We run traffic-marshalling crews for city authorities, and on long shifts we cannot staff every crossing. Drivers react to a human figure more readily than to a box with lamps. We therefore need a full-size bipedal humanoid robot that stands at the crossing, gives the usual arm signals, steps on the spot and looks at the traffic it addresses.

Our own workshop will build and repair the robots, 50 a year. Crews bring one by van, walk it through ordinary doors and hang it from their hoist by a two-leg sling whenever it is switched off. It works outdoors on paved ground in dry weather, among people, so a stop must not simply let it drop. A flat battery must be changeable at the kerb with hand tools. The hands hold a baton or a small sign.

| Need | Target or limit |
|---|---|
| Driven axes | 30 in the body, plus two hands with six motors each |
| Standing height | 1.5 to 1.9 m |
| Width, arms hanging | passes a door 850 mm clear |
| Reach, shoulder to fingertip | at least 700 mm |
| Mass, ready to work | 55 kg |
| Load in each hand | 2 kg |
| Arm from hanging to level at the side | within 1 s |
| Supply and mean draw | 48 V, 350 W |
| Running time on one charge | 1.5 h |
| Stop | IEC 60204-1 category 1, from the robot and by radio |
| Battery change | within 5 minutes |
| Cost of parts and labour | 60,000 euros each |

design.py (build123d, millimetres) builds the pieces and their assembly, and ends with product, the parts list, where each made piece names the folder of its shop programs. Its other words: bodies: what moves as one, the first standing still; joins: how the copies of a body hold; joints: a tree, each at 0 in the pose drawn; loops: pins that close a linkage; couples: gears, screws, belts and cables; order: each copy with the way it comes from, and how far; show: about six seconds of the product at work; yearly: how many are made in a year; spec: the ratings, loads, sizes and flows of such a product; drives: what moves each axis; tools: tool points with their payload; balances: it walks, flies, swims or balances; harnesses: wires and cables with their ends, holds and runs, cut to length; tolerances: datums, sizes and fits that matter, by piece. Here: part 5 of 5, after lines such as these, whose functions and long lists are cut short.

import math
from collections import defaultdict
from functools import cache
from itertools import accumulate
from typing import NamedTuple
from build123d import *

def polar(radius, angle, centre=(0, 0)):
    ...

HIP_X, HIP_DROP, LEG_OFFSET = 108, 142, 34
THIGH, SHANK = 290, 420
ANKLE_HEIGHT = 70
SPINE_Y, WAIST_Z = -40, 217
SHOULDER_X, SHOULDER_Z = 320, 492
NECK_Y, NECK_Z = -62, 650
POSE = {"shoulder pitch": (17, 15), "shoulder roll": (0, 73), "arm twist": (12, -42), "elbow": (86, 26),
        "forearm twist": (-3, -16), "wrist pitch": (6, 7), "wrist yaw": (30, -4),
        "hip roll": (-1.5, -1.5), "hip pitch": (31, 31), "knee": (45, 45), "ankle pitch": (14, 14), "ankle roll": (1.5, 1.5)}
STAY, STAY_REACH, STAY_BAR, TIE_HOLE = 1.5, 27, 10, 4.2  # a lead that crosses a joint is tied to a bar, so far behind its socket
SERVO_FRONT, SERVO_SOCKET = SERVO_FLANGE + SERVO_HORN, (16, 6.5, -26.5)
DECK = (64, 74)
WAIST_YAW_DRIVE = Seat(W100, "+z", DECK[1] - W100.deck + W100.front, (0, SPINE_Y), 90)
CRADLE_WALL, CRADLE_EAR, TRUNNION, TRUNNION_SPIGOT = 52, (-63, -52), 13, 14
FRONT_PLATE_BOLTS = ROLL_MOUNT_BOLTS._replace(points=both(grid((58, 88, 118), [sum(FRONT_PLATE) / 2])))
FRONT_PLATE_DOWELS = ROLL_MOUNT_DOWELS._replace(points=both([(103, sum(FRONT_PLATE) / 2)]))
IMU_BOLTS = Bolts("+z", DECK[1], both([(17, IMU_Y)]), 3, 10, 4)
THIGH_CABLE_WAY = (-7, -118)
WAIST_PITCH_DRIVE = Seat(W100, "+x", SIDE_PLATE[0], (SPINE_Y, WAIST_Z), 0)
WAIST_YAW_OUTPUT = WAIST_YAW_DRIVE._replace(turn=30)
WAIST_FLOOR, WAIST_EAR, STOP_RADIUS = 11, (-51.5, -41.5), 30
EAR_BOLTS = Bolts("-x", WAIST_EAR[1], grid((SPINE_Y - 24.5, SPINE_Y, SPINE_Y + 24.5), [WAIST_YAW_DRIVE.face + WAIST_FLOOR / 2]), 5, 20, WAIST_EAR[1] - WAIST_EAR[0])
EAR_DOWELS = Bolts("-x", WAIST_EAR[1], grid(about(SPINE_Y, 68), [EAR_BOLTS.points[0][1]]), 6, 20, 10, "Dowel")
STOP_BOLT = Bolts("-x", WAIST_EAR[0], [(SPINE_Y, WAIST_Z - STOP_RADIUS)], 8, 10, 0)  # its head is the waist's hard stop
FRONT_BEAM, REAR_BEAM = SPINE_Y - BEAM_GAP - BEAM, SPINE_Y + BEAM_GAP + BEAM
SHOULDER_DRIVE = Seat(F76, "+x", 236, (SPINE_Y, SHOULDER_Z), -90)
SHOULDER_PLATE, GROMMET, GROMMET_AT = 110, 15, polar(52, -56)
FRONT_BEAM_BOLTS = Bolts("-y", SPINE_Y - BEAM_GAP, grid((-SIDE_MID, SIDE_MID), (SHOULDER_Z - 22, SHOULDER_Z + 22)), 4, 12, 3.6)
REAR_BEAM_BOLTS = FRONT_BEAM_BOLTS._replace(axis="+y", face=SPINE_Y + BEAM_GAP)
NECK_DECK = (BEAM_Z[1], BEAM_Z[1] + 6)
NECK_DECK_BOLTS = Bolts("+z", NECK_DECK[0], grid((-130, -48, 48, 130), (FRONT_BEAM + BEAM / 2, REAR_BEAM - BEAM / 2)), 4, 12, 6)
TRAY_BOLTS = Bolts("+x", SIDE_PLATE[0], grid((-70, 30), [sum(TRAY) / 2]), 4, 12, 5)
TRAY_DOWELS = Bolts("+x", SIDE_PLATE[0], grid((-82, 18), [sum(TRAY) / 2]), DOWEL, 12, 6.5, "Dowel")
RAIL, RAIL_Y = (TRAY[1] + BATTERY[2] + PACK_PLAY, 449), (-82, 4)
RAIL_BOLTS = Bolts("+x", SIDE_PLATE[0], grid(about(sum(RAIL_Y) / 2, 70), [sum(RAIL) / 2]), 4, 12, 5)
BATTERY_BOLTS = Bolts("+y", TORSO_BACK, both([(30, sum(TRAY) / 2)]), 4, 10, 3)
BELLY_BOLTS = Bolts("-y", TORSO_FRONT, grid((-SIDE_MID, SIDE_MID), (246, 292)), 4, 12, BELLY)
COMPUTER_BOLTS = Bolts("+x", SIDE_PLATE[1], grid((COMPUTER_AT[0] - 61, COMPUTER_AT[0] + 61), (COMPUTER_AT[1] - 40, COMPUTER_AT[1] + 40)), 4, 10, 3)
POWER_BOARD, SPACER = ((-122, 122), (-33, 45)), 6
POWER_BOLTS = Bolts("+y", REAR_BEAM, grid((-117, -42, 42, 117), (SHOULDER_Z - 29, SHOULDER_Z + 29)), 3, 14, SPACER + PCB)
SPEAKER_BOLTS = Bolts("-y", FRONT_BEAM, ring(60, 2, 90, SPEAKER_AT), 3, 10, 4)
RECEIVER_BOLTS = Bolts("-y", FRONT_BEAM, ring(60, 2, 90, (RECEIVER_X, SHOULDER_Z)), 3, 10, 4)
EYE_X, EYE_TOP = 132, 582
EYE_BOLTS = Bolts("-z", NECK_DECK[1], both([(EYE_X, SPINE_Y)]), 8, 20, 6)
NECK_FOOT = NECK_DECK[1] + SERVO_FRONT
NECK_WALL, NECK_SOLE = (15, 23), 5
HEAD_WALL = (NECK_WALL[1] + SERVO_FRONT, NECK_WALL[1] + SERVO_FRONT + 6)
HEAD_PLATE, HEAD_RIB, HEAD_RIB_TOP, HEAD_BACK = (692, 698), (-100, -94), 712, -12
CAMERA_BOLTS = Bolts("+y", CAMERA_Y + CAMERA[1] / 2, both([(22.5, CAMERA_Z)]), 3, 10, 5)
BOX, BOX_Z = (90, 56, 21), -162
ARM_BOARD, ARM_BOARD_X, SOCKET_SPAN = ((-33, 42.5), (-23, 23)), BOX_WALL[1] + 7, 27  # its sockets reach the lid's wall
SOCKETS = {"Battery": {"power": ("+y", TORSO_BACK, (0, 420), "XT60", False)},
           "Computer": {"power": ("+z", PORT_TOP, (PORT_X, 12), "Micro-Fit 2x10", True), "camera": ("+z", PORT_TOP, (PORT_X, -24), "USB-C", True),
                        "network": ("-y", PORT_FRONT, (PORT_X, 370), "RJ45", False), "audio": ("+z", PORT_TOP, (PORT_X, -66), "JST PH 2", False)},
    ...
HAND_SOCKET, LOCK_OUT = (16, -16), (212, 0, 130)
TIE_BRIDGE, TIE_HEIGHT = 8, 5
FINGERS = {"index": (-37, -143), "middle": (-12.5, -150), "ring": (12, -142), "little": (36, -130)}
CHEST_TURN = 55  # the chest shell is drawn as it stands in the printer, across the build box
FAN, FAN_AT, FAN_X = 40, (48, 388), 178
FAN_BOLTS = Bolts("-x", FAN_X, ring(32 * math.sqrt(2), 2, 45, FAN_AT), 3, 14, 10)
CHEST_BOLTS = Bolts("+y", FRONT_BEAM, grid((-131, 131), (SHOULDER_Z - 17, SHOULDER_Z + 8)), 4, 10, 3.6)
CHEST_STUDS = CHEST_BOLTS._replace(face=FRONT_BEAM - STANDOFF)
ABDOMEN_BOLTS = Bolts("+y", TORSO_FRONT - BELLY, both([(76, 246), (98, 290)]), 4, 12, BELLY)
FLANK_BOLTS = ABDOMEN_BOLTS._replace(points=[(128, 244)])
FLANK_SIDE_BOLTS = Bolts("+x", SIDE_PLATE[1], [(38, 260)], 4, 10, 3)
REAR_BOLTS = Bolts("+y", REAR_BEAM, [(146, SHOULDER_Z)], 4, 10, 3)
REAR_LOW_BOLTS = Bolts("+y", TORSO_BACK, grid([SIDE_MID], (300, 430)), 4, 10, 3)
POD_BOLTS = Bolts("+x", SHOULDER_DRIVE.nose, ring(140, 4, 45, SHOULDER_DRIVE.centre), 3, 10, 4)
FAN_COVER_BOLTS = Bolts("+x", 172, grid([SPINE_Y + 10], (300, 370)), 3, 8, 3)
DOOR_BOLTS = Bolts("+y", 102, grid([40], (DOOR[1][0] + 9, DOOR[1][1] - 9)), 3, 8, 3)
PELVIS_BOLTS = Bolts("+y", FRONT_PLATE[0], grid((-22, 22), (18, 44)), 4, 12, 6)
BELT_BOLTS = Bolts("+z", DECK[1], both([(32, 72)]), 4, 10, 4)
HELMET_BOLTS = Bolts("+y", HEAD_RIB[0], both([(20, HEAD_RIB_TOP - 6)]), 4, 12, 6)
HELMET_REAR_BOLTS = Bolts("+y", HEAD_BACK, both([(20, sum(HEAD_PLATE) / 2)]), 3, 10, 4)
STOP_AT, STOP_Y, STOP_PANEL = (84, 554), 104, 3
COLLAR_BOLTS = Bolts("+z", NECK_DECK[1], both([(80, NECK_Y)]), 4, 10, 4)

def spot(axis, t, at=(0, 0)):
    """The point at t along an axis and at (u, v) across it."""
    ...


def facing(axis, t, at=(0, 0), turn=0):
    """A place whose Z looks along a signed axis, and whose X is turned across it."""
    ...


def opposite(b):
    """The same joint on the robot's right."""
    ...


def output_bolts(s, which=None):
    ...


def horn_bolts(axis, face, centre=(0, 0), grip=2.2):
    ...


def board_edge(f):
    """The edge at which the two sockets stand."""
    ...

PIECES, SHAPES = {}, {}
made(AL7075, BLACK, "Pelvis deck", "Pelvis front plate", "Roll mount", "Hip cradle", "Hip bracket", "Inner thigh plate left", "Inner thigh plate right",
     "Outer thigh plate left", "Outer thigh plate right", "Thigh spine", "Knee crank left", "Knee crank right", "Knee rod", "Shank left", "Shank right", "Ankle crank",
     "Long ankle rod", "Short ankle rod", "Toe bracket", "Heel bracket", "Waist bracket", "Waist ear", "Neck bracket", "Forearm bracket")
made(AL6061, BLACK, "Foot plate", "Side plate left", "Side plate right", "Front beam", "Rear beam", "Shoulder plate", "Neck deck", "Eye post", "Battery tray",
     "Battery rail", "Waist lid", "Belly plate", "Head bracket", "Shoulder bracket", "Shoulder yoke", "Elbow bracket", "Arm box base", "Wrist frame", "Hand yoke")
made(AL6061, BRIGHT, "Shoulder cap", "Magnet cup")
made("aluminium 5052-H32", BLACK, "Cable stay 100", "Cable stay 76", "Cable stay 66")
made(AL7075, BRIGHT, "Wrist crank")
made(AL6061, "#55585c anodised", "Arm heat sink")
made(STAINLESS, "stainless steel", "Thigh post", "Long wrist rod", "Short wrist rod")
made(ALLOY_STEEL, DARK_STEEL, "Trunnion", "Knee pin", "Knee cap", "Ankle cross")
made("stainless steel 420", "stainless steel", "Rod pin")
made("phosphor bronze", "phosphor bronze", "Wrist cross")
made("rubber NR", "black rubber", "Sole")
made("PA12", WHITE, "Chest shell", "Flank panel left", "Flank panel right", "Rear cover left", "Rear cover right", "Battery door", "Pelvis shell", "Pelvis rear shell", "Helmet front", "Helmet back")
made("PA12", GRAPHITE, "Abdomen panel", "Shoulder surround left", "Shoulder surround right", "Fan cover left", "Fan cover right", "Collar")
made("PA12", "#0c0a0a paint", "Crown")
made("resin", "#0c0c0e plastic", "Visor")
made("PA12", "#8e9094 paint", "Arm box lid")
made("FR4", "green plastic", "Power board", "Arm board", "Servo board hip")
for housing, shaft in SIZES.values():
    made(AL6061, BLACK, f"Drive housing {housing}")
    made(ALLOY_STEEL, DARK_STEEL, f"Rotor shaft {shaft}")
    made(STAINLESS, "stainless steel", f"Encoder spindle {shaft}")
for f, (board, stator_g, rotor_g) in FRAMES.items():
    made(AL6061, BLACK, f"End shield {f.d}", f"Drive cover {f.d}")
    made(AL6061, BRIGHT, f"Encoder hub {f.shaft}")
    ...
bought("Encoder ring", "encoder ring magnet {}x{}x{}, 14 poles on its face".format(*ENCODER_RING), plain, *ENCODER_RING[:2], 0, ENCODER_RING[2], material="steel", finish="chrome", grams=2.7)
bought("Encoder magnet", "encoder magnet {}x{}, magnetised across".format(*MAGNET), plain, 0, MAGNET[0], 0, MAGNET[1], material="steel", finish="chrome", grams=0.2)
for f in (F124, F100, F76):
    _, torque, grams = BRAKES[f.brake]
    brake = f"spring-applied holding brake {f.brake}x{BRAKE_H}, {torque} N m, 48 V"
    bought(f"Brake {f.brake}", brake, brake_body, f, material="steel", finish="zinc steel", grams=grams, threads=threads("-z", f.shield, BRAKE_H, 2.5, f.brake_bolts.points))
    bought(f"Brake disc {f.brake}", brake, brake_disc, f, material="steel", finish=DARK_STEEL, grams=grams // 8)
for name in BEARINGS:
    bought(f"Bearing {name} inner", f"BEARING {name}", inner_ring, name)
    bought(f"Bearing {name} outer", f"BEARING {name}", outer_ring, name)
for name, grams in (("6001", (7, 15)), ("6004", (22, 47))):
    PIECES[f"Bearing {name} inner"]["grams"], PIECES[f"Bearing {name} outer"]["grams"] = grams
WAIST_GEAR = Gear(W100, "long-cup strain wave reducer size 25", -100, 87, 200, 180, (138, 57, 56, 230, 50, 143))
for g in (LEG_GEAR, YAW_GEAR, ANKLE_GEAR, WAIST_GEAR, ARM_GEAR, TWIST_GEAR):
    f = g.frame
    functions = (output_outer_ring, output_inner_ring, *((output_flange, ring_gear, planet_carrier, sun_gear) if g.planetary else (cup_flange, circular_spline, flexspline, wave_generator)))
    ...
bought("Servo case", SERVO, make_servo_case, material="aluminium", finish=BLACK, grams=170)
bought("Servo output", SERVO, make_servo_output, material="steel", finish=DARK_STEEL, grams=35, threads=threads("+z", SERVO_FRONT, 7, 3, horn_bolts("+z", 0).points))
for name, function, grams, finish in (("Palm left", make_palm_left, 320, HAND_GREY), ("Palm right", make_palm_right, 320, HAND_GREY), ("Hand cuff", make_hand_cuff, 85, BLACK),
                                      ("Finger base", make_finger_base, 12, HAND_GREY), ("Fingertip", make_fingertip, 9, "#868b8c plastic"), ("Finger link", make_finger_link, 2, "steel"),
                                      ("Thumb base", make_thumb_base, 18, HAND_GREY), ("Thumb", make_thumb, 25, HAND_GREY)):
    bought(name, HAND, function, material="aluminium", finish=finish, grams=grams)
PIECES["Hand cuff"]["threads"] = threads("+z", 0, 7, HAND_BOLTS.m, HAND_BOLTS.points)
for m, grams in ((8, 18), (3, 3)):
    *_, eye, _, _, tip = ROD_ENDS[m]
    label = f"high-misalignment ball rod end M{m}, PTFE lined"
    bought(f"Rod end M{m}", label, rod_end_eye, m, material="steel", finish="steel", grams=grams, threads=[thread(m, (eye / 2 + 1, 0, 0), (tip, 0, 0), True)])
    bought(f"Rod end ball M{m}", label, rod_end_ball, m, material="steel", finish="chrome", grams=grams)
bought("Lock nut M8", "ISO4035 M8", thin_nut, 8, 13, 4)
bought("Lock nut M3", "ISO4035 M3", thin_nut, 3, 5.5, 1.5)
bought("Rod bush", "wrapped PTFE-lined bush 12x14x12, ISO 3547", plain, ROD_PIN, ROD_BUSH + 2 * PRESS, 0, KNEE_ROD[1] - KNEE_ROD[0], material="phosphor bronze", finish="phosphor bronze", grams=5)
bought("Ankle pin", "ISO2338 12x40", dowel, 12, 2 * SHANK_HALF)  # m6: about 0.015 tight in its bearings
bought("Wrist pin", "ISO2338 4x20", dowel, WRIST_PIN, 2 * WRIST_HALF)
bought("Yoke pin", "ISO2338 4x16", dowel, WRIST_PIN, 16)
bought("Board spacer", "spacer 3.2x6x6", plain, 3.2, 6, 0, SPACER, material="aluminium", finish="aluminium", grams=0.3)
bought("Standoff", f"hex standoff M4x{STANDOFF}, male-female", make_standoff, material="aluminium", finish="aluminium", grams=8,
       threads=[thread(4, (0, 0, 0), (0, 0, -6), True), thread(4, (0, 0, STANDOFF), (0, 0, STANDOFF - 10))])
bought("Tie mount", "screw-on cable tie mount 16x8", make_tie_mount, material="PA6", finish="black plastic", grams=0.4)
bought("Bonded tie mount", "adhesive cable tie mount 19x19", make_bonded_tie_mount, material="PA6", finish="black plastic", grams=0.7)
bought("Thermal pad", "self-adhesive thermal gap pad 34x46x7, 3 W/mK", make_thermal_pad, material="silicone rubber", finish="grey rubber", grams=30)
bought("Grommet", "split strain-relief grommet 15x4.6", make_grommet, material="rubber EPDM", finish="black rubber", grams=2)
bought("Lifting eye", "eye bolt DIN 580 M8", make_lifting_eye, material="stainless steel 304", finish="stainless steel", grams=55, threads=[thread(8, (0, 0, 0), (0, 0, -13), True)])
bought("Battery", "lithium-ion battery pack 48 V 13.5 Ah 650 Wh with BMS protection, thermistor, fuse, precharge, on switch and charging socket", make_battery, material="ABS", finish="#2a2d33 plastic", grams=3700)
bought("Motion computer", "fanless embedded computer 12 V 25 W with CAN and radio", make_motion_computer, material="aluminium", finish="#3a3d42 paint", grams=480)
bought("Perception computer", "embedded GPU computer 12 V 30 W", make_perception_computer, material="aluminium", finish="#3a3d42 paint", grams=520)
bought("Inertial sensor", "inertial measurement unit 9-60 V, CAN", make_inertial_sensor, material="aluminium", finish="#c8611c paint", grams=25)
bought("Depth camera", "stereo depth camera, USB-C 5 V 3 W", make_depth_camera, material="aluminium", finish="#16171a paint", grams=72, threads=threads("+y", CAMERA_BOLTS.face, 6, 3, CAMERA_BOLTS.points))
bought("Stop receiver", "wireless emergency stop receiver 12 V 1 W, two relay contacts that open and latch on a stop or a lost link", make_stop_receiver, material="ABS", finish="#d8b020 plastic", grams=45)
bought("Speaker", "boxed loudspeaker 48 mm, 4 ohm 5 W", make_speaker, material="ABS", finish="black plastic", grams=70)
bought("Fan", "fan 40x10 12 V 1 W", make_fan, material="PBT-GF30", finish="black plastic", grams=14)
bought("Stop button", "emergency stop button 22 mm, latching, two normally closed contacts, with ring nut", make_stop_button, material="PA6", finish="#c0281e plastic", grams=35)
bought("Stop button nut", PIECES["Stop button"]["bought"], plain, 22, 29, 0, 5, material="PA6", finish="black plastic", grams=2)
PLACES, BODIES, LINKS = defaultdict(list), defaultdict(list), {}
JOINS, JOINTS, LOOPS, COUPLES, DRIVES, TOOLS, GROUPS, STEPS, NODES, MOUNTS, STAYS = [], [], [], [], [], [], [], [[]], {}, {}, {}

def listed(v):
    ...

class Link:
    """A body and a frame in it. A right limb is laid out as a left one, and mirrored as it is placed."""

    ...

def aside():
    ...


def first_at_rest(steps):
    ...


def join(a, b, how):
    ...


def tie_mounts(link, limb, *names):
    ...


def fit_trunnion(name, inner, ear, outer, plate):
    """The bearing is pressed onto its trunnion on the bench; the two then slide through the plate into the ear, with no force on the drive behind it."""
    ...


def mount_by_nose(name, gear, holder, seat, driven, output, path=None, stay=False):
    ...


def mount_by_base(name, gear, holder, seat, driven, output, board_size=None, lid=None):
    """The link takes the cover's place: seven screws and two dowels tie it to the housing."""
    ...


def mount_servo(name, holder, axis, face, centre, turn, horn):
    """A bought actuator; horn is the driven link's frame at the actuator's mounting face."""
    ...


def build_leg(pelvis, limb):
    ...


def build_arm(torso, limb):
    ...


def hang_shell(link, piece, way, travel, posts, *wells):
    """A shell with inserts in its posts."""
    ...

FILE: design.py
def build_robot():
    lean, hip, knee = (math.radians(POSE[name][0]) for name in ("hip roll", "hip pitch", "knee"))
    height = ANKLE_HEIGHT + (HIP_DROP + THIGH * math.cos(hip) + SHANK * math.cos(knee - hip)) * math.cos(lean) - LEG_OFFSET * math.sin(lean)
    pelvis = Link("pelvis", Pos(0, 0, height))

    def sides(link):
        return [(Link(link.body, link.place, side), limb) for side, limb in ((1, "left"), (-1, "right"))]

    def upright(parent, name, body, at, axis):
        LINKS[body] = parent.joint("", name, body, at, axis).at(Pos(-Vector(at)))
        return LINKS[body]

    waist = upright(pelvis, "waist yaw", "waist", (0, SPINE_Y, WAIST_YAW_DRIVE.face), "+z")
    torso = upright(waist, "waist pitch", "torso", (0, SPINE_Y, WAIST_Z), "+x")
    neck = upright(torso, "neck yaw", "neck", (0, NECK_Y, NECK_FOOT), "+z")
    head = upright(neck, "neck pitch", "head", (0, NECK_Y, NECK_Z), "+x")

    deck = pelvis.put("Pelvis deck")
    mount_by_base("waist yaw", WAIST_GEAR, pelvis, WAIST_YAW_DRIVE, waist, WAIST_YAW_OUTPUT, lid="Waist lid")
    pelvis.put("Inertial sensor", "+z", 30)
    pelvis.screw(IMU_BOLTS)
    legs = [build_leg(*side) for side in sides(pelvis)]
    tie_mounts(*sides(pelvis)[1], "waist")
    plate = pelvis.put("Pelvis front plate", "-y", 60)
    pelvis.dowel(FRONT_PLATE_DOWELS, deck)
    pelvis.screw(FRONT_PLATE_BOLTS)
    for (link, limb), (cradle, ear) in zip(sides(pelvis), legs):
        fit_trunnion(f"{limb} hip", cradle.at(facing("-y", CRADLE_EAR[0])), ear, link.at(facing("-y", CRADLE_EAR[0], (HIP_X, 0))), plate)

    pelvis.put("Pelvis rear shell", "+y", 100)
    pelvis.screw(BELT_BOLTS)

    waist.put("Waist bracket", "+z", 30)
    waist.screw(output_bolts(WAIST_YAW_OUTPUT))
    mount_by_nose("waist pitch", WAIST_GEAR, waist, WAIST_PITCH_DRIVE, torso, WAIST_PITCH_DRIVE, [(-110, 0, 0)], stay=True)
    ear = waist.put("Waist ear", "-x", 30)
    waist.dowel(EAR_DOWELS, ear)
    waist.screw(EAR_BOLTS, STOP_BOLT)
    plate = torso.put("Side plate left", "+x", 30)
    torso.screw(output_bolts(WAIST_PITCH_DRIVE))
    torso.put("Battery tray", "-x", 30)
    torso.dowel(TRAY_DOWELS, plate)
    torso.screw(TRAY_BOLTS)
    plate = torso.put("Side plate right", "-x", 30)
    torso.dowel(opposite(TRAY_DOWELS), plate)
    torso.screw(opposite(TRAY_BOLTS))
    for link, _ in sides(torso):
        link.put("Battery rail", "-x", 20, Pos(0, sum(RAIL_Y) * (link.side < 0), 0))
        link.screw(RAIL_BOLTS)
    pivot = facing("-x", WAIST_EAR[0], WAIST_PITCH_DRIVE.centre)
    fit_trunnion("waist", waist.at(pivot), ear, torso.at(pivot), plate)
    tie_mounts(*sides(torso)[1], "neck foot")
    torso.put("Front beam", "-y", 30)
    rear_beam = torso.put("Rear beam", "+y", 80)
    torso.put("Belly plate", "-y", 30)
    torso.screw(FRONT_BEAM_BOLTS, REAR_BEAM_BOLTS, BELLY_BOLTS)
    arms = [build_arm(*side) for side in sides(torso)]
    for arm in arms:
        next(arm)
    for (link, limb), piece in zip(sides(torso), ("Motion computer", "Perception computer")):
        tie_mounts(link, limb, "side top", "side foot", "inner top", "inner foot")
        link.put(piece, "+x", 60, flip="x")
        link.screw(COMPUTER_BOLTS)
    torso.step([torso.add("Board spacer", facing("+y", REAR_BEAM, p)) for p in POWER_BOLTS.points], "+y", 30)
    join(torso.put("Thermal pad", "+y", 30), rear_beam, "glue")
    torso.put("Power board", "+y", 70, facing("+y", REAR_BEAM + SPACER, (0, SHOULDER_Z), 180))
    torso.put("Speaker", "-y", 30)
    torso.put("Stop receiver", "-y", 30)
    torso.put("Battery", "+y", 190)
    torso.screw(POWER_BOLTS, SPEAKER_BOLTS, RECEIVER_BOLTS, BATTERY_BOLTS)

    aside()
    torso.put("Neck deck")
    torso.step([torso.add("Eye post", Pos(*p, NECK_DECK[1])) for p in EYE_BOLTS.points], "+z", 20)
    torso.screw(EYE_BOLTS)
    mount_servo("neck yaw", torso, "+z", NECK_DECK[1], (0, NECK_Y), 180, neck.at(Pos(0, NECK_Y, NECK_DECK[1])))
    torso.close("neck deck", "+z", 60)
    torso.screw(NECK_DECK_BOLTS)
    neck.put("Neck bracket", "+z", 30)
    neck.screw(horn_bolts("+z", NECK_FOOT, (0, NECK_Y), NECK_SOLE))
    tie_mounts(neck, "", "neck")
    torso.put("Collar", "+z", 160)
    torso.screw(COLLAR_BOLTS)
    mount_servo("neck pitch", neck, "+x", NECK_WALL[1], (NECK_Y, NECK_Z), -90, head.at(facing("+x", NECK_WALL[1], (NECK_Y, NECK_Z))))
    head.put("Head bracket", "+x", 80)
    head.screw(horn_bolts("+x", HEAD_WALL[0], (NECK_Y, NECK_Z)))
    head.put("Depth camera", "-y", 40)
    head.screw(CAMERA_BOLTS)

    hang_shell(pelvis, "Pelvis shell", "-y", 220, PELVIS_BOLTS)
    hang_shell(torso, "Abdomen panel", "-y", 80, ABDOMEN_BOLTS)
    aside()
    torso.inserts(CHEST_STUDS, torso.put("Chest shell", place=Rot(Z=-CHEST_TURN)))
    torso.step([torso.add("Standoff", facing("+y", CHEST_STUDS.face, p)) for p in CHEST_STUDS.points], "+y", 20)
    torso.close("chest shell", "-y", 120)
    torso.screw(CHEST_BOLTS)
    for link, limb in sides(torso):
        hang_shell(link, f"Flank panel {limb}", (1, -0.2, 0), 100, FLANK_BOLTS, FLANK_SIDE_BOLTS)
        aside()
        link.inserts(DOOR_BOLTS, link.put(f"Rear cover {limb}", flip="x"))
        if limb == "left":
            link.put("Stop button", "+y", 70, facing("+y", STOP_Y, STOP_AT))
            link.put("Stop button nut", "-y", 35, facing("-y", STOP_Y - STOP_PANEL, STOP_AT))
        link.close(f"rear cover {limb}", (0.6, 1, 0.9), 200)
        link.screw(REAR_BOLTS, REAR_LOW_BOLTS)
        link.put("Lifting eye", "+z", 30, Pos(EYE_X, SPINE_Y, EYE_TOP) * Rot(Z=-35))
        aside()
        link.inserts(FAN_COVER_BOLTS, link.put(f"Shoulder surround {limb}", flip="x"))
        link.close(f"shoulder surround {limb}", "+x", 120)
        aside()
        link.inserts(FAN_BOLTS, link.put(f"Fan cover {limb}", flip="x"))
        link.put("Fan", "-x", 30, facing("-x", FAN_X, FAN_AT))
        link.screw(FAN_BOLTS)
        link.close(f"fan cover {limb}", "+x", 120)
        link.screw(POD_BOLTS, FAN_COVER_BOLTS)
    torso.put("Battery door", "+y", 60)
    torso.screw(DOOR_BOLTS, opposite(DOOR_BOLTS))
    for arm in arms:
        next(arm)

    aside()
    face = head.put("Helmet front")
    head.inserts(HELMET_BOLTS, face)
    join(head.put("Visor", "-y", 60), face, "glue")
    join(head.put("Crown", "+z", 110), face, "glue")
    head.close("helmet front", "-y", 200)
    head.screw(HELMET_BOLTS)
    head.put("Helmet back", "+y", 80)
    head.screw(HELMET_REAR_BOLTS)


build_robot()


# ================================================================ Wiring
# +48V          battery, 13S, 30 A (60 A peak) through its own fuse and BMS, XT60 to the power board
# +48V_DRIVES   behind the power board's two switches in series. Blade fuses: legs 20 A, waist 10 A, arms 7.5 A; 7 A on each hip pitch board for the ankle
# +24V          from +48V_DRIVES: 3 A on each arm board for wrist and hand, 2 A on the power board for the neck
# +12V_A, _B    5 A each from the power board, for one computer and, behind 0.5 A, one fan and the stop receiver; they stay on in a stop
# The controller keeps a leg to 15 A, and to 40 A for a second. Each built drive holds its servo board: motor and brake are soldered to it,
# and it reads both encoder magnets. The brakes close without current; ankles, twists, wrists and neck have none.
# Stop, category 1 of IEC 60204-1: button and radio receiver each break two channels. The computer has two seconds to crouch, with the shanks
# on the toe brackets and the weight ahead of the ankles; then each channel's timer opens its switch. Out of control, the robot still needs its hoist.
# Each channel latches off until the computer enables it anew, after the operator's reset; before a start it enables each alone, to find a stuck switch.
# Six chains carry supply and CAN from the power board, which hands the six CAN pairs to the motion computer:
#   leg    hip roll, hip yaw, knee, hip pitch, upper and lower ankle
#   arm    shoulder pitch, shoulder roll, arm twist, arm board, elbow, forearm twist; from the arm board upper and lower wrist, hand
#   waist  waist pitch, waist yaw, inertial sensor
#   neck   neck yaw, neck pitch
# The perception computer reads the camera by USB and talks to the motion computer by Ethernet; the motion computer drives the speaker.
HARNESSES = []
BUS = ("GND", "+48V", "CANH", "CANL")
LEG_WIRE, WAIST_WIRE, ANKLE_WIRE, ARM_WIRE, SENSOR_WIRE, HAND_WIRE, NECK_WIRE = (16, 15), (18, 9), (18, 5), (20, 5), (20, 0.1), (24, 2.7), (24, 1.5)  # AWG, amps
CAN_PAIR = {"kind": "2x0.08 twisted pair robot cable, 120 ohm", "d": 2.2}
BEFORE_SHELLS = "Depth camera-1"
LABEL = "numbered sleeve on the lead"  # each plug fits one way round, but like plugs are told apart by number, not by a key
# Free lengths from end to hold to end; left and right are cut alike
FREE = {"leg feed": (90, 130, 295, 125), "hip roll loop": (120, 165, 17), "hip loop": (17, 150, 175, 180), "thigh link": (235,), "knee loop": (150, 235, 115), "ankle link": (180,),
        "arm feed": (165,), "shoulder pitch loop": (120, 215, 28), "shoulder roll loop": (28, 275, 19), "upper arm loop": (19, 235, 19), "elbow link": (85,), "elbow loop": (19, 275, 19),
        "forearm loop": (24, 305, 80, 175, 32), "wrist link": (100,), "wrist loop": (30, 120, 36),
        "battery lead": (120,), "waist feed": (100, 105, 155, 17), "waist loop": (17, 190, 62), "sensor lead": (105,), "neck feed": (170,), "neck loop": (68, 130, 36),
        "camera cable": (65, 325), "network cable": (220,), "speaker lead": (115,), "motion computer lead": (200,), "perception computer lead": (170,), "fan lead": (170,),
        "lock-out lead": (150, 105, 175, 200), "stop button lead": (160, 140, 105, 210), "second stop lead": (110,), "stop receiver lead": (230,)}


def board_end(copy, ref, nets=BUS):
    return {"board": copy, "ref": ref}, nets


def unit_end(copy, link, plug, at, out, row, nets=None):
    return {"on": copy, "by": plug, "at": listed(link.point(at)), "out": listed(link.way(out)), "row": listed(link.way(row))}, nets


def port(copy, link, piece, name):
    axis, face, at, plug, upright = SOCKETS[piece][name]
    return unit_end(copy, link, plug, spot(axis, face, at), axis, spot(axis, 0, (not upright, upright)))


def drive_end(joint, link, toward):
    """That one of a drive's two sockets which lies toward a side of its link."""
    copy, case, frame = NODES[joint]
    side = math.copysign(1, case.way("+y").dot(link.way(toward)))
    if frame:
        return board_end(copy, "J1" if side * case.side < 0 else "J2")
    return unit_end(copy, case, "JST PA 4", (SERVO_SOCKET[0], side * SERVO_SOCKET[1], SERVO_SOCKET[2]), "+x", "+y")


def outlet(ref, chain, rail="+48V"):
    return board_end("Power board-1", ref, ("GND", f"{rail}_{chain}", chain + "_CANH", chain + "_CANL"))


def tie(limb, name, d=6.6):
    copy, foot = MOUNTS[limb, name]
    return {"tie": copy, "at": listed(foot.point((TIE_BRIDGE, 0, TIE_HEIGHT + d / 2))), "along": listed(foot.way("+x"))}


def strap(copy, link, at, along):
    """A cable tie round a bar of the frame."""
    return {"tie": copy, "at": listed(link.point(at)), "along": listed(link.way(along))}


def stayed(joint, link, toward, d, lean=0):
    """The tie behind that one of a drive's two plugs which lies toward a side of its link; a lead that leans leaves over the bar's edge, to the back."""
    _, case, f = NODES[joint]
    side = math.copysign(f.pitch / 2, case.way("+y").dot(link.way(toward)))
    run, drop = polar(1, lean)
    return strap(STAYS[joint], case, (board_edge(f) + STAY_REACH + (STAY_BAR * bool(lean) + d * drop) / 2, side, d / 2 * run - f.length), (run, 0, -drop))


def led(link, *points):
    return [listed(link.point(p)) for p in points]


def harness(name, a, b, way, after=None, cover="braid", **words):
    """One run from end a to end b, over holds and points."""
    lengths, holds = iter(FREE.get(name) or FREE.get(name.split(" ", 1)[-1], ())), {}
    run = ["a", next(lengths, 0)]
    for item in way:
        if isinstance(item, dict):
            holds[f"hold {len(holds) + 1}"] = item
            run += [f"hold {len(holds)}", next(lengths, 0)]
        else:
            run.append(item)
    HARNESSES.append({"name": name, "ends": {"a": {**a[0], "keyed": LABEL}, "b": {**b[0], "keyed": LABEL}}, "holds": holds, "runs": [{"via": [*run, "b"], **({"cover": cover} if cover else {})}],
                      **({"after": after} if after else {}), **words})


def loom(name, a, b, kinds, way, after=None, cover="braid"):
    """Wires pin to pin; kinds are (size and colour, amps), or None for a core of a twisted CAN pair."""
    ends = zip(a[1] or b[1] or ("GND", "+24V", *BUS[2:]), b[1] or a[1] or ("GND", "+24V", *BUS[2:]))
    pins = [(m if m == n else f"{m}>{n}", str(k), kind) for k, ((m, n), kind) in enumerate(zip(ends, kinds), 1)]
    cores = [[net, pin, pin, "yellow" if net.endswith("H") else "blue", 0.05] for net, pin, kind in pins if not kind]
    harness(name, a, b, way, after, cover, wires=[[net, "a." + pin, "b." + pin, *kind] for net, pin, kind in pins if kind],
            cables=[{**CAN_PAIR, "from": "a", "to": "b", "cores": cores[k:k + 2]} for k in range(0, len(cores), 2)])


def pair(awg, amps, colours=("black", "red")):
    return [(f"AWG{awg} silicone {colour}", amps) for colour in colours]


def bus(name, a, b, wire, way=(), after=None, cover="braid"):
    loom(name, a, b, pair(*wire) + 2 * [None], way, after, cover)


def wire_leg(pelvis, torso, limb):
    cradle, bracket, thigh, shank = (LINKS[f"{limb} {body}"] for body in ("hip cradle", "hip bracket", "thigh", "shank"))
    hip_board = NODES[f"{limb} hip pitch"][0]

    def end(joint, link, toward):
        return drive_end(f"{limb} {joint}", link, toward)

    def stay(toward):
        return stayed(f"{limb} hip yaw", cradle, toward, 6.6)

    bus(f"{limb} leg feed", outlet("J2" if limb == "left" else "J3", limb.upper() + "_LEG"), end("hip roll", pelvis, "-x"), LEG_WIRE,
        [*led(torso, (70, 60, 450)), tie(limb, "side top"), tie(limb, "side foot"), *led(pelvis, (90, 62, 226), (108, 26, 162), (94, 26, 100)), tie(limb, "deck"),
         *led(pelvis, (94, 92, 92), (96, 126, 104))], BEFORE_SHELLS)
    bus(f"{limb} hip roll loop", end("hip roll", pelvis, "+x"), end("hip yaw", cradle, "+y"), LEG_WIRE,
        [*led(pelvis, (119, 128, 102), (124, 92, 90)), tie(limb, "deck wing"), *led(pelvis, (184, 34, 78), (212, 16, 52)), stay("+y")], BEFORE_SHELLS)
    bus(f"{limb} hip loop", end("hip yaw", cradle, "-y"), end("knee", thigh, "+z"), LEG_WIRE,
        [stay("-y"), *led(bracket, (102, -26, 22), (122, -36, -14)), tie(limb, "hip tail"), *led(bracket, (136, 36, -84), (144, 46, -120)), tie(limb, "drum"),
         *led(thigh, (104, -8, -34), (107, 24, -66), (105, 62, -86))])
    bus(f"{limb} thigh link", end("knee", thigh, "-z"), board_end(hip_board, "J1"), LEG_WIRE,
        led(thigh, (82, 46, -86), (54, 14, -116), (22, *THIGH_CABLE_WAY), (-16, *THIGH_CABLE_WAY), (-32, -10, -98)))
    bus(f"{limb} knee loop", board_end(hip_board, "J2", ("GND", "+48V_ANKLE", *BUS[2:])), end("ankle upper", shank, "-z"), ANKLE_WIRE,
        [*led(thigh, (-32, 6, -140)), tie(limb, "thigh", 5.8), *led(thigh, (-42, 6, -258)), *led(shank, (-48, 6, -20), (-49, 16, -62)), tie(limb, "shank", 5.8), *led(shank, (-47, -24, -116), (-42, -50, -106), (-36, -54, -84))])
    bus(f"{limb} ankle link", end("ankle upper", shank, "+z"), end("ankle lower", shank, "+z"), ANKLE_WIRE, led(shank, (-26, -52, -68), (0, -54, -104), (34, -52, -138)))


def wire_arm(torso, limb):
    shoulder, yoke, upper, elbow, fore = (LINKS[f"{limb} {body}"] for body in ("shoulder", "shoulder yoke", "upper arm", "elbow link", "forearm"))
    board, (cuff, palm, _), (y, z) = NODES[f"{limb} arm board"][0], NODES[f"{limb} hand"], (SPINE_Y + GROMMET_AT[0], SHOULDER_Z + GROMMET_AT[1])
    grommet = {"by": f"Grommet-{1 + (limb == 'right')}", "at": listed(torso.point((SHOULDER_DRIVE.mount + 3, y, z))), "along": listed(torso.way("+x"))}

    def end(joint, link, toward):
        return drive_end(f"{limb} {joint}", link, toward)

    def stay(joint, link, toward):
        return stayed(f"{limb} {joint}", link, toward, 5, 45 * (joint == "shoulder roll"))

    def tongue(height, d):
        return strap(STAYS[f"{limb} arm board"], upper, (ARM_BOARD_X + d / 2, ARM_BOARD[0][1] + STAY_REACH, height), "+y")

    bus(f"{limb} arm feed", outlet("J5" if limb == "left" else "J6", limb.upper() + "_ARM"), end("shoulder pitch", torso, "+y"), ARM_WIRE,
        led(torso, (100, 56, 466), (124, 24, 436), (138, -20, 432)), BEFORE_SHELLS)
    later, (plug, nets) = {"after": f"@{limb} shoulder roll drive"}, end("shoulder roll", shoulder, "+z")
    bus(f"{limb} shoulder pitch loop", end("shoulder pitch", torso, "-y"), (plug | later, nets), ARM_WIRE,
        [*led(torso, (160, -42, 434), (200, y - 4, z - 6)), grommet, *led(torso, (256, y + 10, z - 20), (262, 44, 410), (256, 66, 446)), stay("shoulder roll", shoulder, "+z") | later], BEFORE_SHELLS)
    bus(f"{limb} shoulder roll loop", end("shoulder roll", shoulder, "-z"), end("arm twist", yoke, "-x"), ARM_WIRE,
        [stay("shoulder roll", shoulder, "-z"), *led(shoulder, (-62, 84, -46), (-30, 126, -40)), *led(yoke, (-8, 100, -60)), stay("arm twist", yoke, "-x")])
    bus(f"{limb} upper arm loop", end("arm twist", yoke, "+x"), board_end(board, "J1" if limb == "left" else "J2"), ARM_WIRE,
        [stay("arm twist", yoke, "+x"), *led(yoke, (18, 96, -74)), *led(upper, (44, 112, -124)), tongue(BOX_Z + SOCKET_SPAN / 2, 5)])
    bus(f"{limb} elbow link", board_end(board, "J2" if limb == "left" else "J1"), end("elbow", upper, "+z"), ARM_WIRE, led(upper, (49, 66, -200)))
    bus(f"{limb} elbow loop", end("elbow", upper, "-z"), end("forearm twist", elbow, "+x"), ARM_WIRE,
        [stay("elbow", upper, "-z"), *led(upper, (42, 98, -262)), *led(elbow, (16, 96, -34)), stay("forearm twist", elbow, "+x")])
    bus(f"{limb} forearm loop", board_end(board, "J3", ("GND", "+24V_OUT", *BUS[2:])), end("wrist upper", fore, "-z"), HAND_WIRE,
        [tongue(BOX_Z, 4.4), *led(upper, (30, 92, -182), (-10, 78, -236)), *led(elbow, (-28, 66, -56)), tie(limb, "elbow", 4.2),
         *led(elbow, (-37, -14, -94), (-33, -38, -100)), tie(limb, "forearm", 4.2), *led(elbow, (-40, -66, -146)), *led(fore, (-14, -72, -136), (0, -44, -134)), tie(limb, "wrist top", 4.2)])
    bus(f"{limb} wrist link", end("wrist upper", fore, "+z"), end("wrist lower", fore, "+z"), HAND_WIRE, led(fore, (-16, -42, -178), (10, -38, -210)))
    bus(f"{limb} wrist loop", end("wrist lower", fore, "-z"), unit_end(cuff, palm, "JST PA 4", (*HAND_SOCKET, 0), "+z", "+x"), HAND_WIRE,
        [tie(limb, "wrist", 4.2), *led(fore, (-32, -34, -250), (-34, -32, -286)), tie(limb, "hand", 4.2)])


def wire_robot():
    pelvis, waist, torso, neck, head = (LINKS[body] for body in ("pelvis", "waist", "torso", "neck", "head"))
    right = Link("torso", torso.place, -1)
    for side, limb in ((1, "left"), (-1, "right")):
        wire_leg(Link("pelvis", pelvis.place, side), Link("torso", torso.place, side), limb)
        wire_arm(Link("torso", torso.place, side), limb)
    loom("battery lead", port("Battery-1", torso, "Battery", "power"), board_end("Power board-1", "J1", BUS[:2]), pair(12, 20),
         led(torso, (4, 102, 440), (14, 84, 472)), BEFORE_SHELLS, None)
    bus("waist feed", outlet("J4", "WAIST"), drive_end("waist pitch", waist, "+z"), WAIST_WIRE,
        [*led(right, (54, 58, 460), (71, 52, 424)), tie("right", "inner top", 5.8), tie("right", "inner foot", 5.8), *led(right, (69, 54, 252), (62, 74, 218), (40, 66, 224)),
         stayed("waist pitch", waist, "+z", 5.8)], BEFORE_SHELLS)
    bus("waist loop", drive_end("waist pitch", waist, "-z"), drive_end("waist yaw", pelvis, "-x"), WAIST_WIRE,
        [stayed("waist pitch", waist, "-z", 5.8), *led(pelvis, (-42, 66, 186), (-58, 76, 136), (-62, 76, 98)), tie("right", "waist", 5.8), *led(pelvis, (-22, 42, 72))], BEFORE_SHELLS)
    bus("sensor lead", drive_end("waist yaw", pelvis, "+x"), port("Inertial sensor-1", pelvis, "Inertial sensor", "bus"), SENSOR_WIRE,
        led(pelvis, (12, 32, 80), (6, 44, 118)), BEFORE_SHELLS)
    bus("neck feed", outlet("J7", "NECK", "+24V"), drive_end("neck yaw", torso, "+y"), NECK_WIRE,
        led(torso, (-24, 42, 456), (-24, 20, 447), (-28, -24, 456), (-38, -52, 490)), "Neck bracket-1")
    bus("neck loop", drive_end("neck yaw", torso, "-y"), drive_end("neck pitch", neck, "-y"), NECK_WIRE,
        [*led(torso, (-31, -70, 494), (-40, -75, 484)), tie("right", "neck foot", 4.2), *led(torso, (-36, -70, 532), (-26, -69, 556), (2, -64, 572)), tie("", "neck", 4.2)], BEFORE_SHELLS)
    harness("camera cable", port("Depth camera-1", head, "Depth camera", "data"), port("Perception computer-1", right, "Computer", "camera"),
            [strap("Head bracket-1", head, (-28, -84, HEAD_PLATE[0] - 2), "+y"), *led(torso, (-28, -30, 660), (-24, -48, 600), (-35, -54, 530), (-58, -34, 486))], BEFORE_SHELLS, None,
            cables=[{"kind": "USB robot cable, torsion rated", "d": 3.5, "from": "a", "to": "b", "amps": 0.7}])
    harness("network cable", port("Motion computer-1", torso, "Computer", "network"), port("Perception computer-1", right, "Computer", "network"),
            led(torso, (50, -140, 370), (-50, -140, 370)), BEFORE_SHELLS, None, cables=[{"kind": "Cat6", "d": 4, "from": "a", "to": "b"}])
    loom("speaker lead", (port("Motion computer-1", torso, "Computer", "audio")[0], ("SPEAKER-", "SPEAKER+")), port("Speaker-1", torso, "Speaker", "audio"), pair(24, 1),
         led(torso, (76, -84, 446), (44, -112, 438)), BEFORE_SHELLS, "twisted")
    lines = [f"{chain}_{line}" for chain in ("LEFT_LEG", "RIGHT_LEG", "WAIST", "LEFT_ARM", "RIGHT_ARM", "NECK") for line in BUS[2:]]
    loom("motion computer lead", board_end("Power board-1", "J8", ("GND", "+12V_A", *lines, "RUN_A_SEEN", "RUN_B_SEEN", "MID_ON", "DRIVES_ON", "ENABLE_A", "ENABLE_B")), port("Motion computer-1", torso, "Computer", "power"),
         pair(20, 2.1) + len(lines) * [None] + 3 * pair(26, 0.01, ("white", "grey")), led(torso, (70, 70, 502), (116, 72, 486), (110, 36, 448)), BEFORE_SHELLS)
    loom("perception computer lead", board_end("Power board-1", "J9", ("GND", "+12V_B")), port("Perception computer-1", right, "Computer", "power"), pair(20, 2.5),
         led(right, (100, 62, 500), (118, 44, 458), (88, 20, 444)), BEFORE_SHELLS, "twisted")
    for k, (link, limb, rail) in enumerate(((torso, "left", "+12V_FAN_A"), (right, "right", "+12V_FAN_B"))):
        fan = unit_end(f"Fan-{k + 1}", link, "lead", (FAN_X - 5, FAN_AT[0], FAN_AT[1] + FAN / 2), "+z", "+y")
        loom(f"{limb} fan lead", board_end("Power board-1", f"J{10 + k}", ("GND", rail)), fan, pair(26, 0.1), led(link, (122, 46, 500), (130, 58, 470), (160, 60, 440)), BEFORE_SHELLS, "twisted")
    button, second = (unit_end("Stop button-1", torso, "ferrule", (STOP_AT[0] + x, STOP_Y - 30, STOP_AT[1]), "-y", "+z") for x in (5, -5))
    loom("second stop lead", board_end("Power board-1", "J13", ("LOOP_B", "BUTTON_B")), second, pair(22, 0.01, ("red", "blue")), led(torso, (44, 50, 530), (62, 54, 536)), BEFORE_SHELLS)
    loom("stop receiver lead", board_end("Power board-1", "J14", ("GND", "+12V_FAN_B", "BUTTON_A", "RUN_A", "BUTTON_B", "RUN_B")), port("Stop receiver-1", torso, "Stop receiver", "contacts"),
         pair(26, 0.1) + 2 * pair(26, 0.01, ("white", "grey")), led(torso, (-36, 46, 460), (-33, 20, 448), (-30, -50, 456), (-26, -92, 484)), BEFORE_SHELLS)
    nets = ("LOOP_A", "BUTTON_A")

    def inline(out, mate):
        """The plug pair that hangs out at the left hip: pulled apart, it holds the first stop channel open."""
        return {"by": "XT30", "body": "torso", "at": listed(torso.point(LOCK_OUT)), "out": listed(torso.way(out)), "row": listed(torso.way("+z")), "mates": mate}, nets

    def taped(*at):
        return {"by": "tape", "on": "Flank panel left-1", "at": listed(torso.point(at)), "along": listed(torso.way("+z"))}

    loom("lock-out lead", board_end("Power board-1", "J12", nets), inline("-y", "stop button lead.a"), pair(22, 0.01, ("red", "blue")),
         [*led(torso, (84, 56, 500), (76, 46, 440)), tie("left", "inner top", 3.4), tie("left", "inner foot", 3.4),
          *led(torso, (110, 10, 276), (158, -38, 268)), taped(171, -44, 234), *led(torso, (163, -46, 208), (180, -50, 196), (214, -62, 190), (220, -66, 158), (216, -46, 134))], "@flank panel left", None)
    loom("stop button lead", inline("+y", "lock-out lead.b"), button, pair(22, 0.01, ("red", "blue")),
         [*led(torso, (214, 38, 150), (210, 44, 198), (180, 42, 207)), taped(166, 40, 226), *led(torso, (150, 54, 256), (100, 54, 266)), tie("left", "inner foot", 10.2), tie("left", "inner top", 10.2),
          *led(torso, (84, 80, 450), (96, 84, 516))], "@flank panel left", None)


wire_robot()


def gesture(seconds, body, left, right):
    """One move of the show."""
    move = dict(zip(("waist yaw", "waist pitch", "neck yaw", "neck pitch"), body))
    for k, (limb, angles) in enumerate((("left", left), ("right", right))):
        move.update({f"{limb} {name}": angle - POSE.get(name, (0, 0))[k] for name, angle in angles.items()})
    return {"move": move, "seconds": seconds}


def arm_pose(*angles, grip=0):
    names = ("shoulder pitch", "shoulder roll", "arm twist", "elbow", "forearm twist", "wrist upper", "wrist lower")
    return {**dict(zip(names, angles)), **{f"{finger} finger": grip for finger in FINGERS}, "thumb swing": grip / 4, "thumb bend": grip / 6}


def leg_pose(*angles):
    return dict(zip(("hip roll", "hip yaw", "hip pitch", "knee", "ankle upper", "ankle lower"), angles))


def as_drawn(k):
    return {name: POSE.get(name, (0, 0))[k] for name in {**ARM_DOWN, **LEG_LIFTED}}


ARM_OUT, ARM_WAVING = arm_pose(10, 88, -20, 8, -40, 0, 0), arm_pose(55, 20, 55, 85, -10, 12, -4)
ARM_HALT, ARM_DOWN = arm_pose(135, 12, 0, 12, 80, 20, -20), arm_pose(-10, 14, 0, 25, 0, 0, 0, grip=60)
LEG_LIFTED = leg_pose(6, 12, 62, 105, 12, 8)
LEG_STANDING = {name: as_drawn(0)[name] for name in LEG_LIFTED}
SHOW = [gesture(1.1, (15, 0, 40, 2), ARM_OUT, ARM_OUT),  # both arms out, a look to the left
        gesture(1.1, (-18, 0, -40, 8), ARM_WAVING, ARM_OUT),  # waves the traffic through
        gesture(1.3, (0, -6, 0, -8), ARM_HALT, ARM_DOWN),  # halt
        gesture(0.7, (4, 4, 0, 0), LEG_LIFTED, LEG_STANDING),
        gesture(0.5, (0, 0, 0, 0), LEG_STANDING, LEG_STANDING),
        gesture(0.7, (-4, 4, 0, 0), LEG_STANDING, LEG_LIFTED),
        gesture(1.1, (0, 0, 0, 0), as_drawn(0), as_drawn(1))]

def copies(piece):
    function, *sizes = SHAPES[piece]
    solid = function(*sizes)
    return [place * solid for place in PLACES[piece]]


if __name__ == "__main__":
    assembly = Compound(children=[
        *copies("Pelvis deck"),  # Pelvis deck
        *copies("Pelvis front plate"),  # Pelvis front plate
        *copies("Roll mount"),  # Roll mount
        *copies("Hip cradle"),  # Hip cradle
        *copies("Hip bracket"),  # Hip bracket
        *copies("Inner thigh plate left"),  # Inner thigh plate left
        *copies("Inner thigh plate right"),  # Inner thigh plate right
        *copies("Outer thigh plate left"),  # Outer thigh plate left
        *copies("Outer thigh plate right"),  # Outer thigh plate right
        *copies("Thigh spine"),  # Thigh spine
        *copies("Knee crank left"),  # Knee crank left
        *copies("Knee crank right"),  # Knee crank right
        *copies("Knee rod"),  # Knee rod
        *copies("Shank left"),  # Shank left
        *copies("Shank right"),  # Shank right
        *copies("Ankle crank"),  # Ankle crank
        *copies("Long ankle rod"),  # Long ankle rod
        *copies("Short ankle rod"),  # Short ankle rod
        *copies("Toe bracket"),  # Toe bracket
        *copies("Heel bracket"),  # Heel bracket
        *copies("Waist bracket"),  # Waist bracket
        *copies("Waist ear"),  # Waist ear
        *copies("Neck bracket"),  # Neck bracket
        *copies("Forearm bracket"),  # Forearm bracket
        *copies("Foot plate"),  # Foot plate
        *copies("Side plate left"),  # Side plate left
        *copies("Side plate right"),  # Side plate right
        *copies("Front beam"),  # Front beam
        *copies("Rear beam"),  # Rear beam
        *copies("Shoulder plate"),  # Shoulder plate
        *copies("Neck deck"),  # Neck deck
        *copies("Eye post"),  # Eye post
        *copies("Battery tray"),  # Battery tray
        *copies("Battery rail"),  # Battery rail
        *copies("Waist lid"),  # Waist lid
        *copies("Belly plate"),  # Belly plate
        *copies("Head bracket"),  # Head bracket
        *copies("Shoulder bracket"),  # Shoulder bracket
        *copies("Shoulder yoke"),  # Shoulder yoke
        *copies("Elbow bracket"),  # Elbow bracket
        *copies("Arm box base"),  # Arm box base
        *copies("Wrist frame"),  # Wrist frame
        *copies("Hand yoke"),  # Hand yoke
        *copies("Shoulder cap"),  # Shoulder cap
        *copies("Magnet cup"),  # Magnet cup
        *copies("Cable stay 100"),  # Cable stay 100
        *copies("Cable stay 76"),  # Cable stay 76
        *copies("Cable stay 66"),  # Cable stay 66
        *copies("Wrist crank"),  # Wrist crank
        *copies("Arm heat sink"),  # Arm heat sink
        *copies("Thigh post"),  # Thigh post
        *copies("Long wrist rod"),  # Long wrist rod
        *copies("Short wrist rod"),  # Short wrist rod
        *copies("Trunnion"),  # Trunnion
        *copies("Knee pin"),  # Knee pin
        *copies("Knee cap"),  # Knee cap
        *copies("Ankle cross"),  # Ankle cross
        *copies("Rod pin"),  # Rod pin
        *copies("Wrist cross"),  # Wrist cross
        *copies("Sole"),  # Sole
        *copies("Chest shell"),  # Chest shell
        *copies("Flank panel left"),  # Flank panel left
        *copies("Flank panel right"),  # Flank panel right
        *copies("Rear cover left"),  # Rear cover left
        *copies("Rear cover right"),  # Rear cover right
        *copies("Battery door"),  # Battery door
        *copies("Pelvis shell"),  # Pelvis shell
        *copies("Pelvis rear shell"),  # Pelvis rear shell
        *copies("Helmet front"),  # Helmet front
        *copies("Helmet back"),  # Helmet back
        *copies("Abdomen panel"),  # Abdomen panel
        *copies("Shoulder surround left"),  # Shoulder surround left
        *copies("Shoulder surround right"),  # Shoulder surround right
        *copies("Fan cover left"),  # Fan cover left
        *copies("Fan cover right"),  # Fan cover right
        *copies("Collar"),  # Collar
        *copies("Crown"),  # Crown
        *copies("Visor"),  # Visor
        *copies("Arm box lid"),  # Arm box lid
        *copies("Power board"),  # Power board
        *copies("Arm board"),  # Arm board
        *copies("Servo board hip"),  # Servo board hip
        *copies("Drive housing 124"),  # Drive housing 124
        *copies("Rotor shaft large"),  # Rotor shaft large
        *copies("Encoder spindle large"),  # Encoder spindle large
        *copies("Drive housing 100"),  # Drive housing 100
        *copies("Rotor shaft yaw"),  # Rotor shaft yaw
        *copies("Encoder spindle yaw"),  # Encoder spindle yaw
        *copies("Drive housing waist"),  # Drive housing waist
        *copies("Rotor shaft waist"),  # Rotor shaft waist
        *copies("Encoder spindle waist"),  # Encoder spindle waist
        *copies("Drive housing 76"),  # Drive housing 76
        *copies("Rotor shaft medium"),  # Rotor shaft medium
        *copies("Encoder spindle medium"),  # Encoder spindle medium
        *copies("Drive housing 66"),  # Drive housing 66
        *copies("Rotor shaft small"),  # Rotor shaft small
        *copies("Encoder spindle small"),  # Encoder spindle small
        *copies("End shield 124"),  # End shield 124
        *copies("Drive cover 124"),  # Drive cover 124
        *copies("Encoder hub 12"),  # Encoder hub 12
        *copies("Servo board leg"),  # Servo board leg
        *copies("Stator 108"),  # Stator 108
        *copies("Rotor 108"),  # Rotor 108
        *copies("End shield 100"),  # End shield 100
        *copies("Drive cover 100"),  # Drive cover 100
        *copies("Servo board waist"),  # Servo board waist
        *copies("Stator 84"),  # Stator 84
        *copies("Rotor 84"),  # Rotor 84
        *copies("End shield 76"),  # End shield 76
        *copies("Drive cover 76"),  # Drive cover 76
        *copies("Encoder hub 8"),  # Encoder hub 8
        *copies("Servo board arm"),  # Servo board arm
        *copies("Stator 60"),  # Stator 60
        *copies("Rotor 60"),  # Rotor 60
        *copies("End shield 66"),  # End shield 66
        *copies("Drive cover 66"),  # Drive cover 66
        *copies("Stator 51"),  # Stator 51
        *copies("Rotor 51"),  # Rotor 51
        *copies("Encoder ring"),  # Encoder ring
        *copies("Encoder magnet"),  # Encoder magnet
        *copies("Brake 70"),  # Brake 70
        *copies("Brake disc 70"),  # Brake disc 70
        *copies("Brake 50"),  # Brake 50
        *copies("Brake disc 50"),  # Brake disc 50
        *copies("Brake 40"),  # Brake 40
        *copies("Brake disc 40"),  # Brake disc 40
        *copies("Bearing 688 inner"),  # Bearing 688 inner
        *copies("Bearing 688 outer"),  # Bearing 688 outer
        *copies("Bearing 6801 inner"),  # Bearing 6801 inner
        *copies("Bearing 6801 outer"),  # Bearing 6801 outer
        *copies("Bearing 6001 inner"),  # Bearing 6001 inner
        *copies("Bearing 6001 outer"),  # Bearing 6001 outer
        *copies("Bearing 6804 inner"),  # Bearing 6804 inner
        *copies("Bearing 6804 outer"),  # Bearing 6804 outer
        *copies("Bearing 6004 inner"),  # Bearing 6004 inner
        *copies("Bearing 6004 outer"),  # Bearing 6004 outer
        *copies("Output bearing outer P124"),  # Output bearing outer P124
        *copies("Output bearing inner P124"),  # Output bearing inner P124
        *copies("Output flange P124"),  # Output flange P124
        *copies("Ring gear P124"),  # Ring gear P124
        *copies("Planet carrier P124"),  # Planet carrier P124
        *copies("Sun gear P124"),  # Sun gear P124
        *copies("Output bearing outer P100"),  # Output bearing outer P100
        *copies("Output bearing inner P100"),  # Output bearing inner P100
        *copies("Output flange P100"),  # Output flange P100
        *copies("Ring gear P100"),  # Ring gear P100
        *copies("Planet carrier P100"),  # Planet carrier P100
        *copies("Sun gear P100"),  # Sun gear P100
        *copies("Output bearing outer P66"),  # Output bearing outer P66
        *copies("Output bearing inner P66"),  # Output bearing inner P66
        *copies("Output flange P66"),  # Output flange P66
        *copies("Ring gear P66"),  # Ring gear P66
        *copies("Planet carrier P66"),  # Planet carrier P66
        *copies("Sun gear P66"),  # Sun gear P66
        *copies("Output bearing outer S100"),  # Output bearing outer S100
        *copies("Output bearing inner S100"),  # Output bearing inner S100
        *copies("Output flange S100"),  # Output flange S100
        *copies("Circular spline S100"),  # Circular spline S100
        *copies("Flexspline S100"),  # Flexspline S100
        *copies("Wave generator S100"),  # Wave generator S100
        *copies("Output bearing outer S76"),  # Output bearing outer S76
        *copies("Output bearing inner S76"),  # Output bearing inner S76
        *copies("Output flange S76"),  # Output flange S76
        *copies("Circular spline S76"),  # Circular spline S76
        *copies("Flexspline S76"),  # Flexspline S76
        *copies("Wave generator S76"),  # Wave generator S76
        *copies("Output bearing outer S66"),  # Output bearing outer S66
        *copies("Output bearing inner S66"),  # Output bearing inner S66
        *copies("Output flange S66"),  # Output flange S66
        *copies("Circular spline S66"),  # Circular spline S66
        *copies("Flexspline S66"),  # Flexspline S66
        *copies("Wave generator S66"),  # Wave generator S66
        *copies("Servo case"),  # Servo case
        *copies("Servo output"),  # Servo output
        *copies("Palm left"),  # Palm left
        *copies("Palm right"),  # Palm right
        *copies("Hand cuff"),  # Hand cuff
        *copies("Finger base"),  # Finger base
        *copies("Fingertip"),  # Fingertip
        *copies("Finger link"),  # Finger link
        *copies("Thumb base"),  # Thumb base
        *copies("Thumb"),  # Thumb
        *copies("Rod end M8"),  # Rod end M8
        *copies("Rod end ball M8"),  # Rod end ball M8
        *copies("Rod end M3"),  # Rod end M3
        *copies("Rod end ball M3"),  # Rod end ball M3
        *copies("Lock nut M8"),  # Lock nut M8
        *copies("Lock nut M3"),  # Lock nut M3
        *copies("Rod bush"),  # Rod bush
        *copies("Ankle pin"),  # Ankle pin
        *copies("Wrist pin"),  # Wrist pin
        *copies("Yoke pin"),  # Yoke pin
        *copies("Board spacer"),  # Board spacer
        *copies("Standoff"),  # Standoff
        *copies("Tie mount"),  # Tie mount
        *copies("Bonded tie mount"),  # Bonded tie mount
        *copies("Thermal pad"),  # Thermal pad
        *copies("Grommet"),  # Grommet
        *copies("Lifting eye"),  # Lifting eye
        *copies("Battery"),  # Battery
        *copies("Motion computer"),  # Motion computer
        *copies("Perception computer"),  # Perception computer
        *copies("Inertial sensor"),  # Inertial sensor
        *copies("Depth camera"),  # Depth camera
        *copies("Stop receiver"),  # Stop receiver
        *copies("Speaker"),  # Speaker
        *copies("Fan"),  # Fan
        *copies("Stop button"),  # Stop button
        *copies("Stop button nut"),  # Stop button nut
        *copies("Dowel 4x16"),  # Dowel 4x16
        *copies("Screw M2.5x10"),  # Screw M2.5x10
        *copies("Dowel 3x10"),  # Dowel 3x10
        *copies("Screw M2.5x6"),  # Screw M2.5x6
        *copies("Screw M4x12"),  # Screw M4x12
        *copies("Screw M4x35"),  # Screw M4x35
        *copies("Screw M3x10"),  # Screw M3x10
        *copies("Button screw M4x30"),  # Button screw M4x30
        *copies("Screw M4x16"),  # Screw M4x16
        *copies("Screw M6x12"),  # Screw M6x12
        *copies("Button screw M3x6"),  # Button screw M3x6
        *copies("Dowel 4x12"),  # Dowel 4x12
        *copies("Screw M5x16"),  # Screw M5x16
        *copies("Button screw M3x30"),  # Button screw M3x30
        *copies("Screw M3x16"),  # Screw M3x16
        *copies("Screw M4x10"),  # Screw M4x10
        *copies("Button screw M8x30"),  # Button screw M8x30
        *copies("Screw M8x20"),  # Screw M8x20
        *copies("Screw M5x14"),  # Screw M5x14
        *copies("Dowel 6x20"),  # Dowel 6x20
        *copies("Screw M5x20"),  # Screw M5x20
        *copies("Screw M8x10"),  # Screw M8x10
        *copies("Screw M3x14"),  # Screw M3x14
        *copies("Button screw M3x8"),  # Button screw M3x8
        *copies("Button screw M3x10"),  # Button screw M3x10
        *copies("Insert M4"),  # Insert M4
        *copies("Insert M3"),  # Insert M3
        *copies("Screw M3x8"),  # Screw M3x8
        *copies("Screw M3x12"),  # Screw M3x12
        *copies("Screw M3x35"),  # Screw M3x35
        *copies("Button screw M3x20"),  # Button screw M3x20
    ])

product = {
    "name": "Full-size bipedal humanoid robot",
    "yearly": 50,
    "pieces": PIECES,
    "bodies": BODIES,
    "joins": JOINS,
    "joints": JOINTS,
    "loops": LOOPS,
    "couples": COUPLES,
    "drives": DRIVES,
    "tools": TOOLS,
    "balances": True,
    "harnesses": HARNESSES,
    "order": GROUPS + first_at_rest(STEPS[0]),
    "show": SHOW,
    "tolerances": {piece: {"features": [{"at": [*p, DECK[0] + z], "position": 0.04} for p in FRONT_PLATE_DOWELS.points]} for piece, z in (("Pelvis deck", 3), ("Pelvis front plate", -3))},
    "spec": {"grams": 55000, "volts": 48, "watts": 350, "run_hours": 1.5},
}
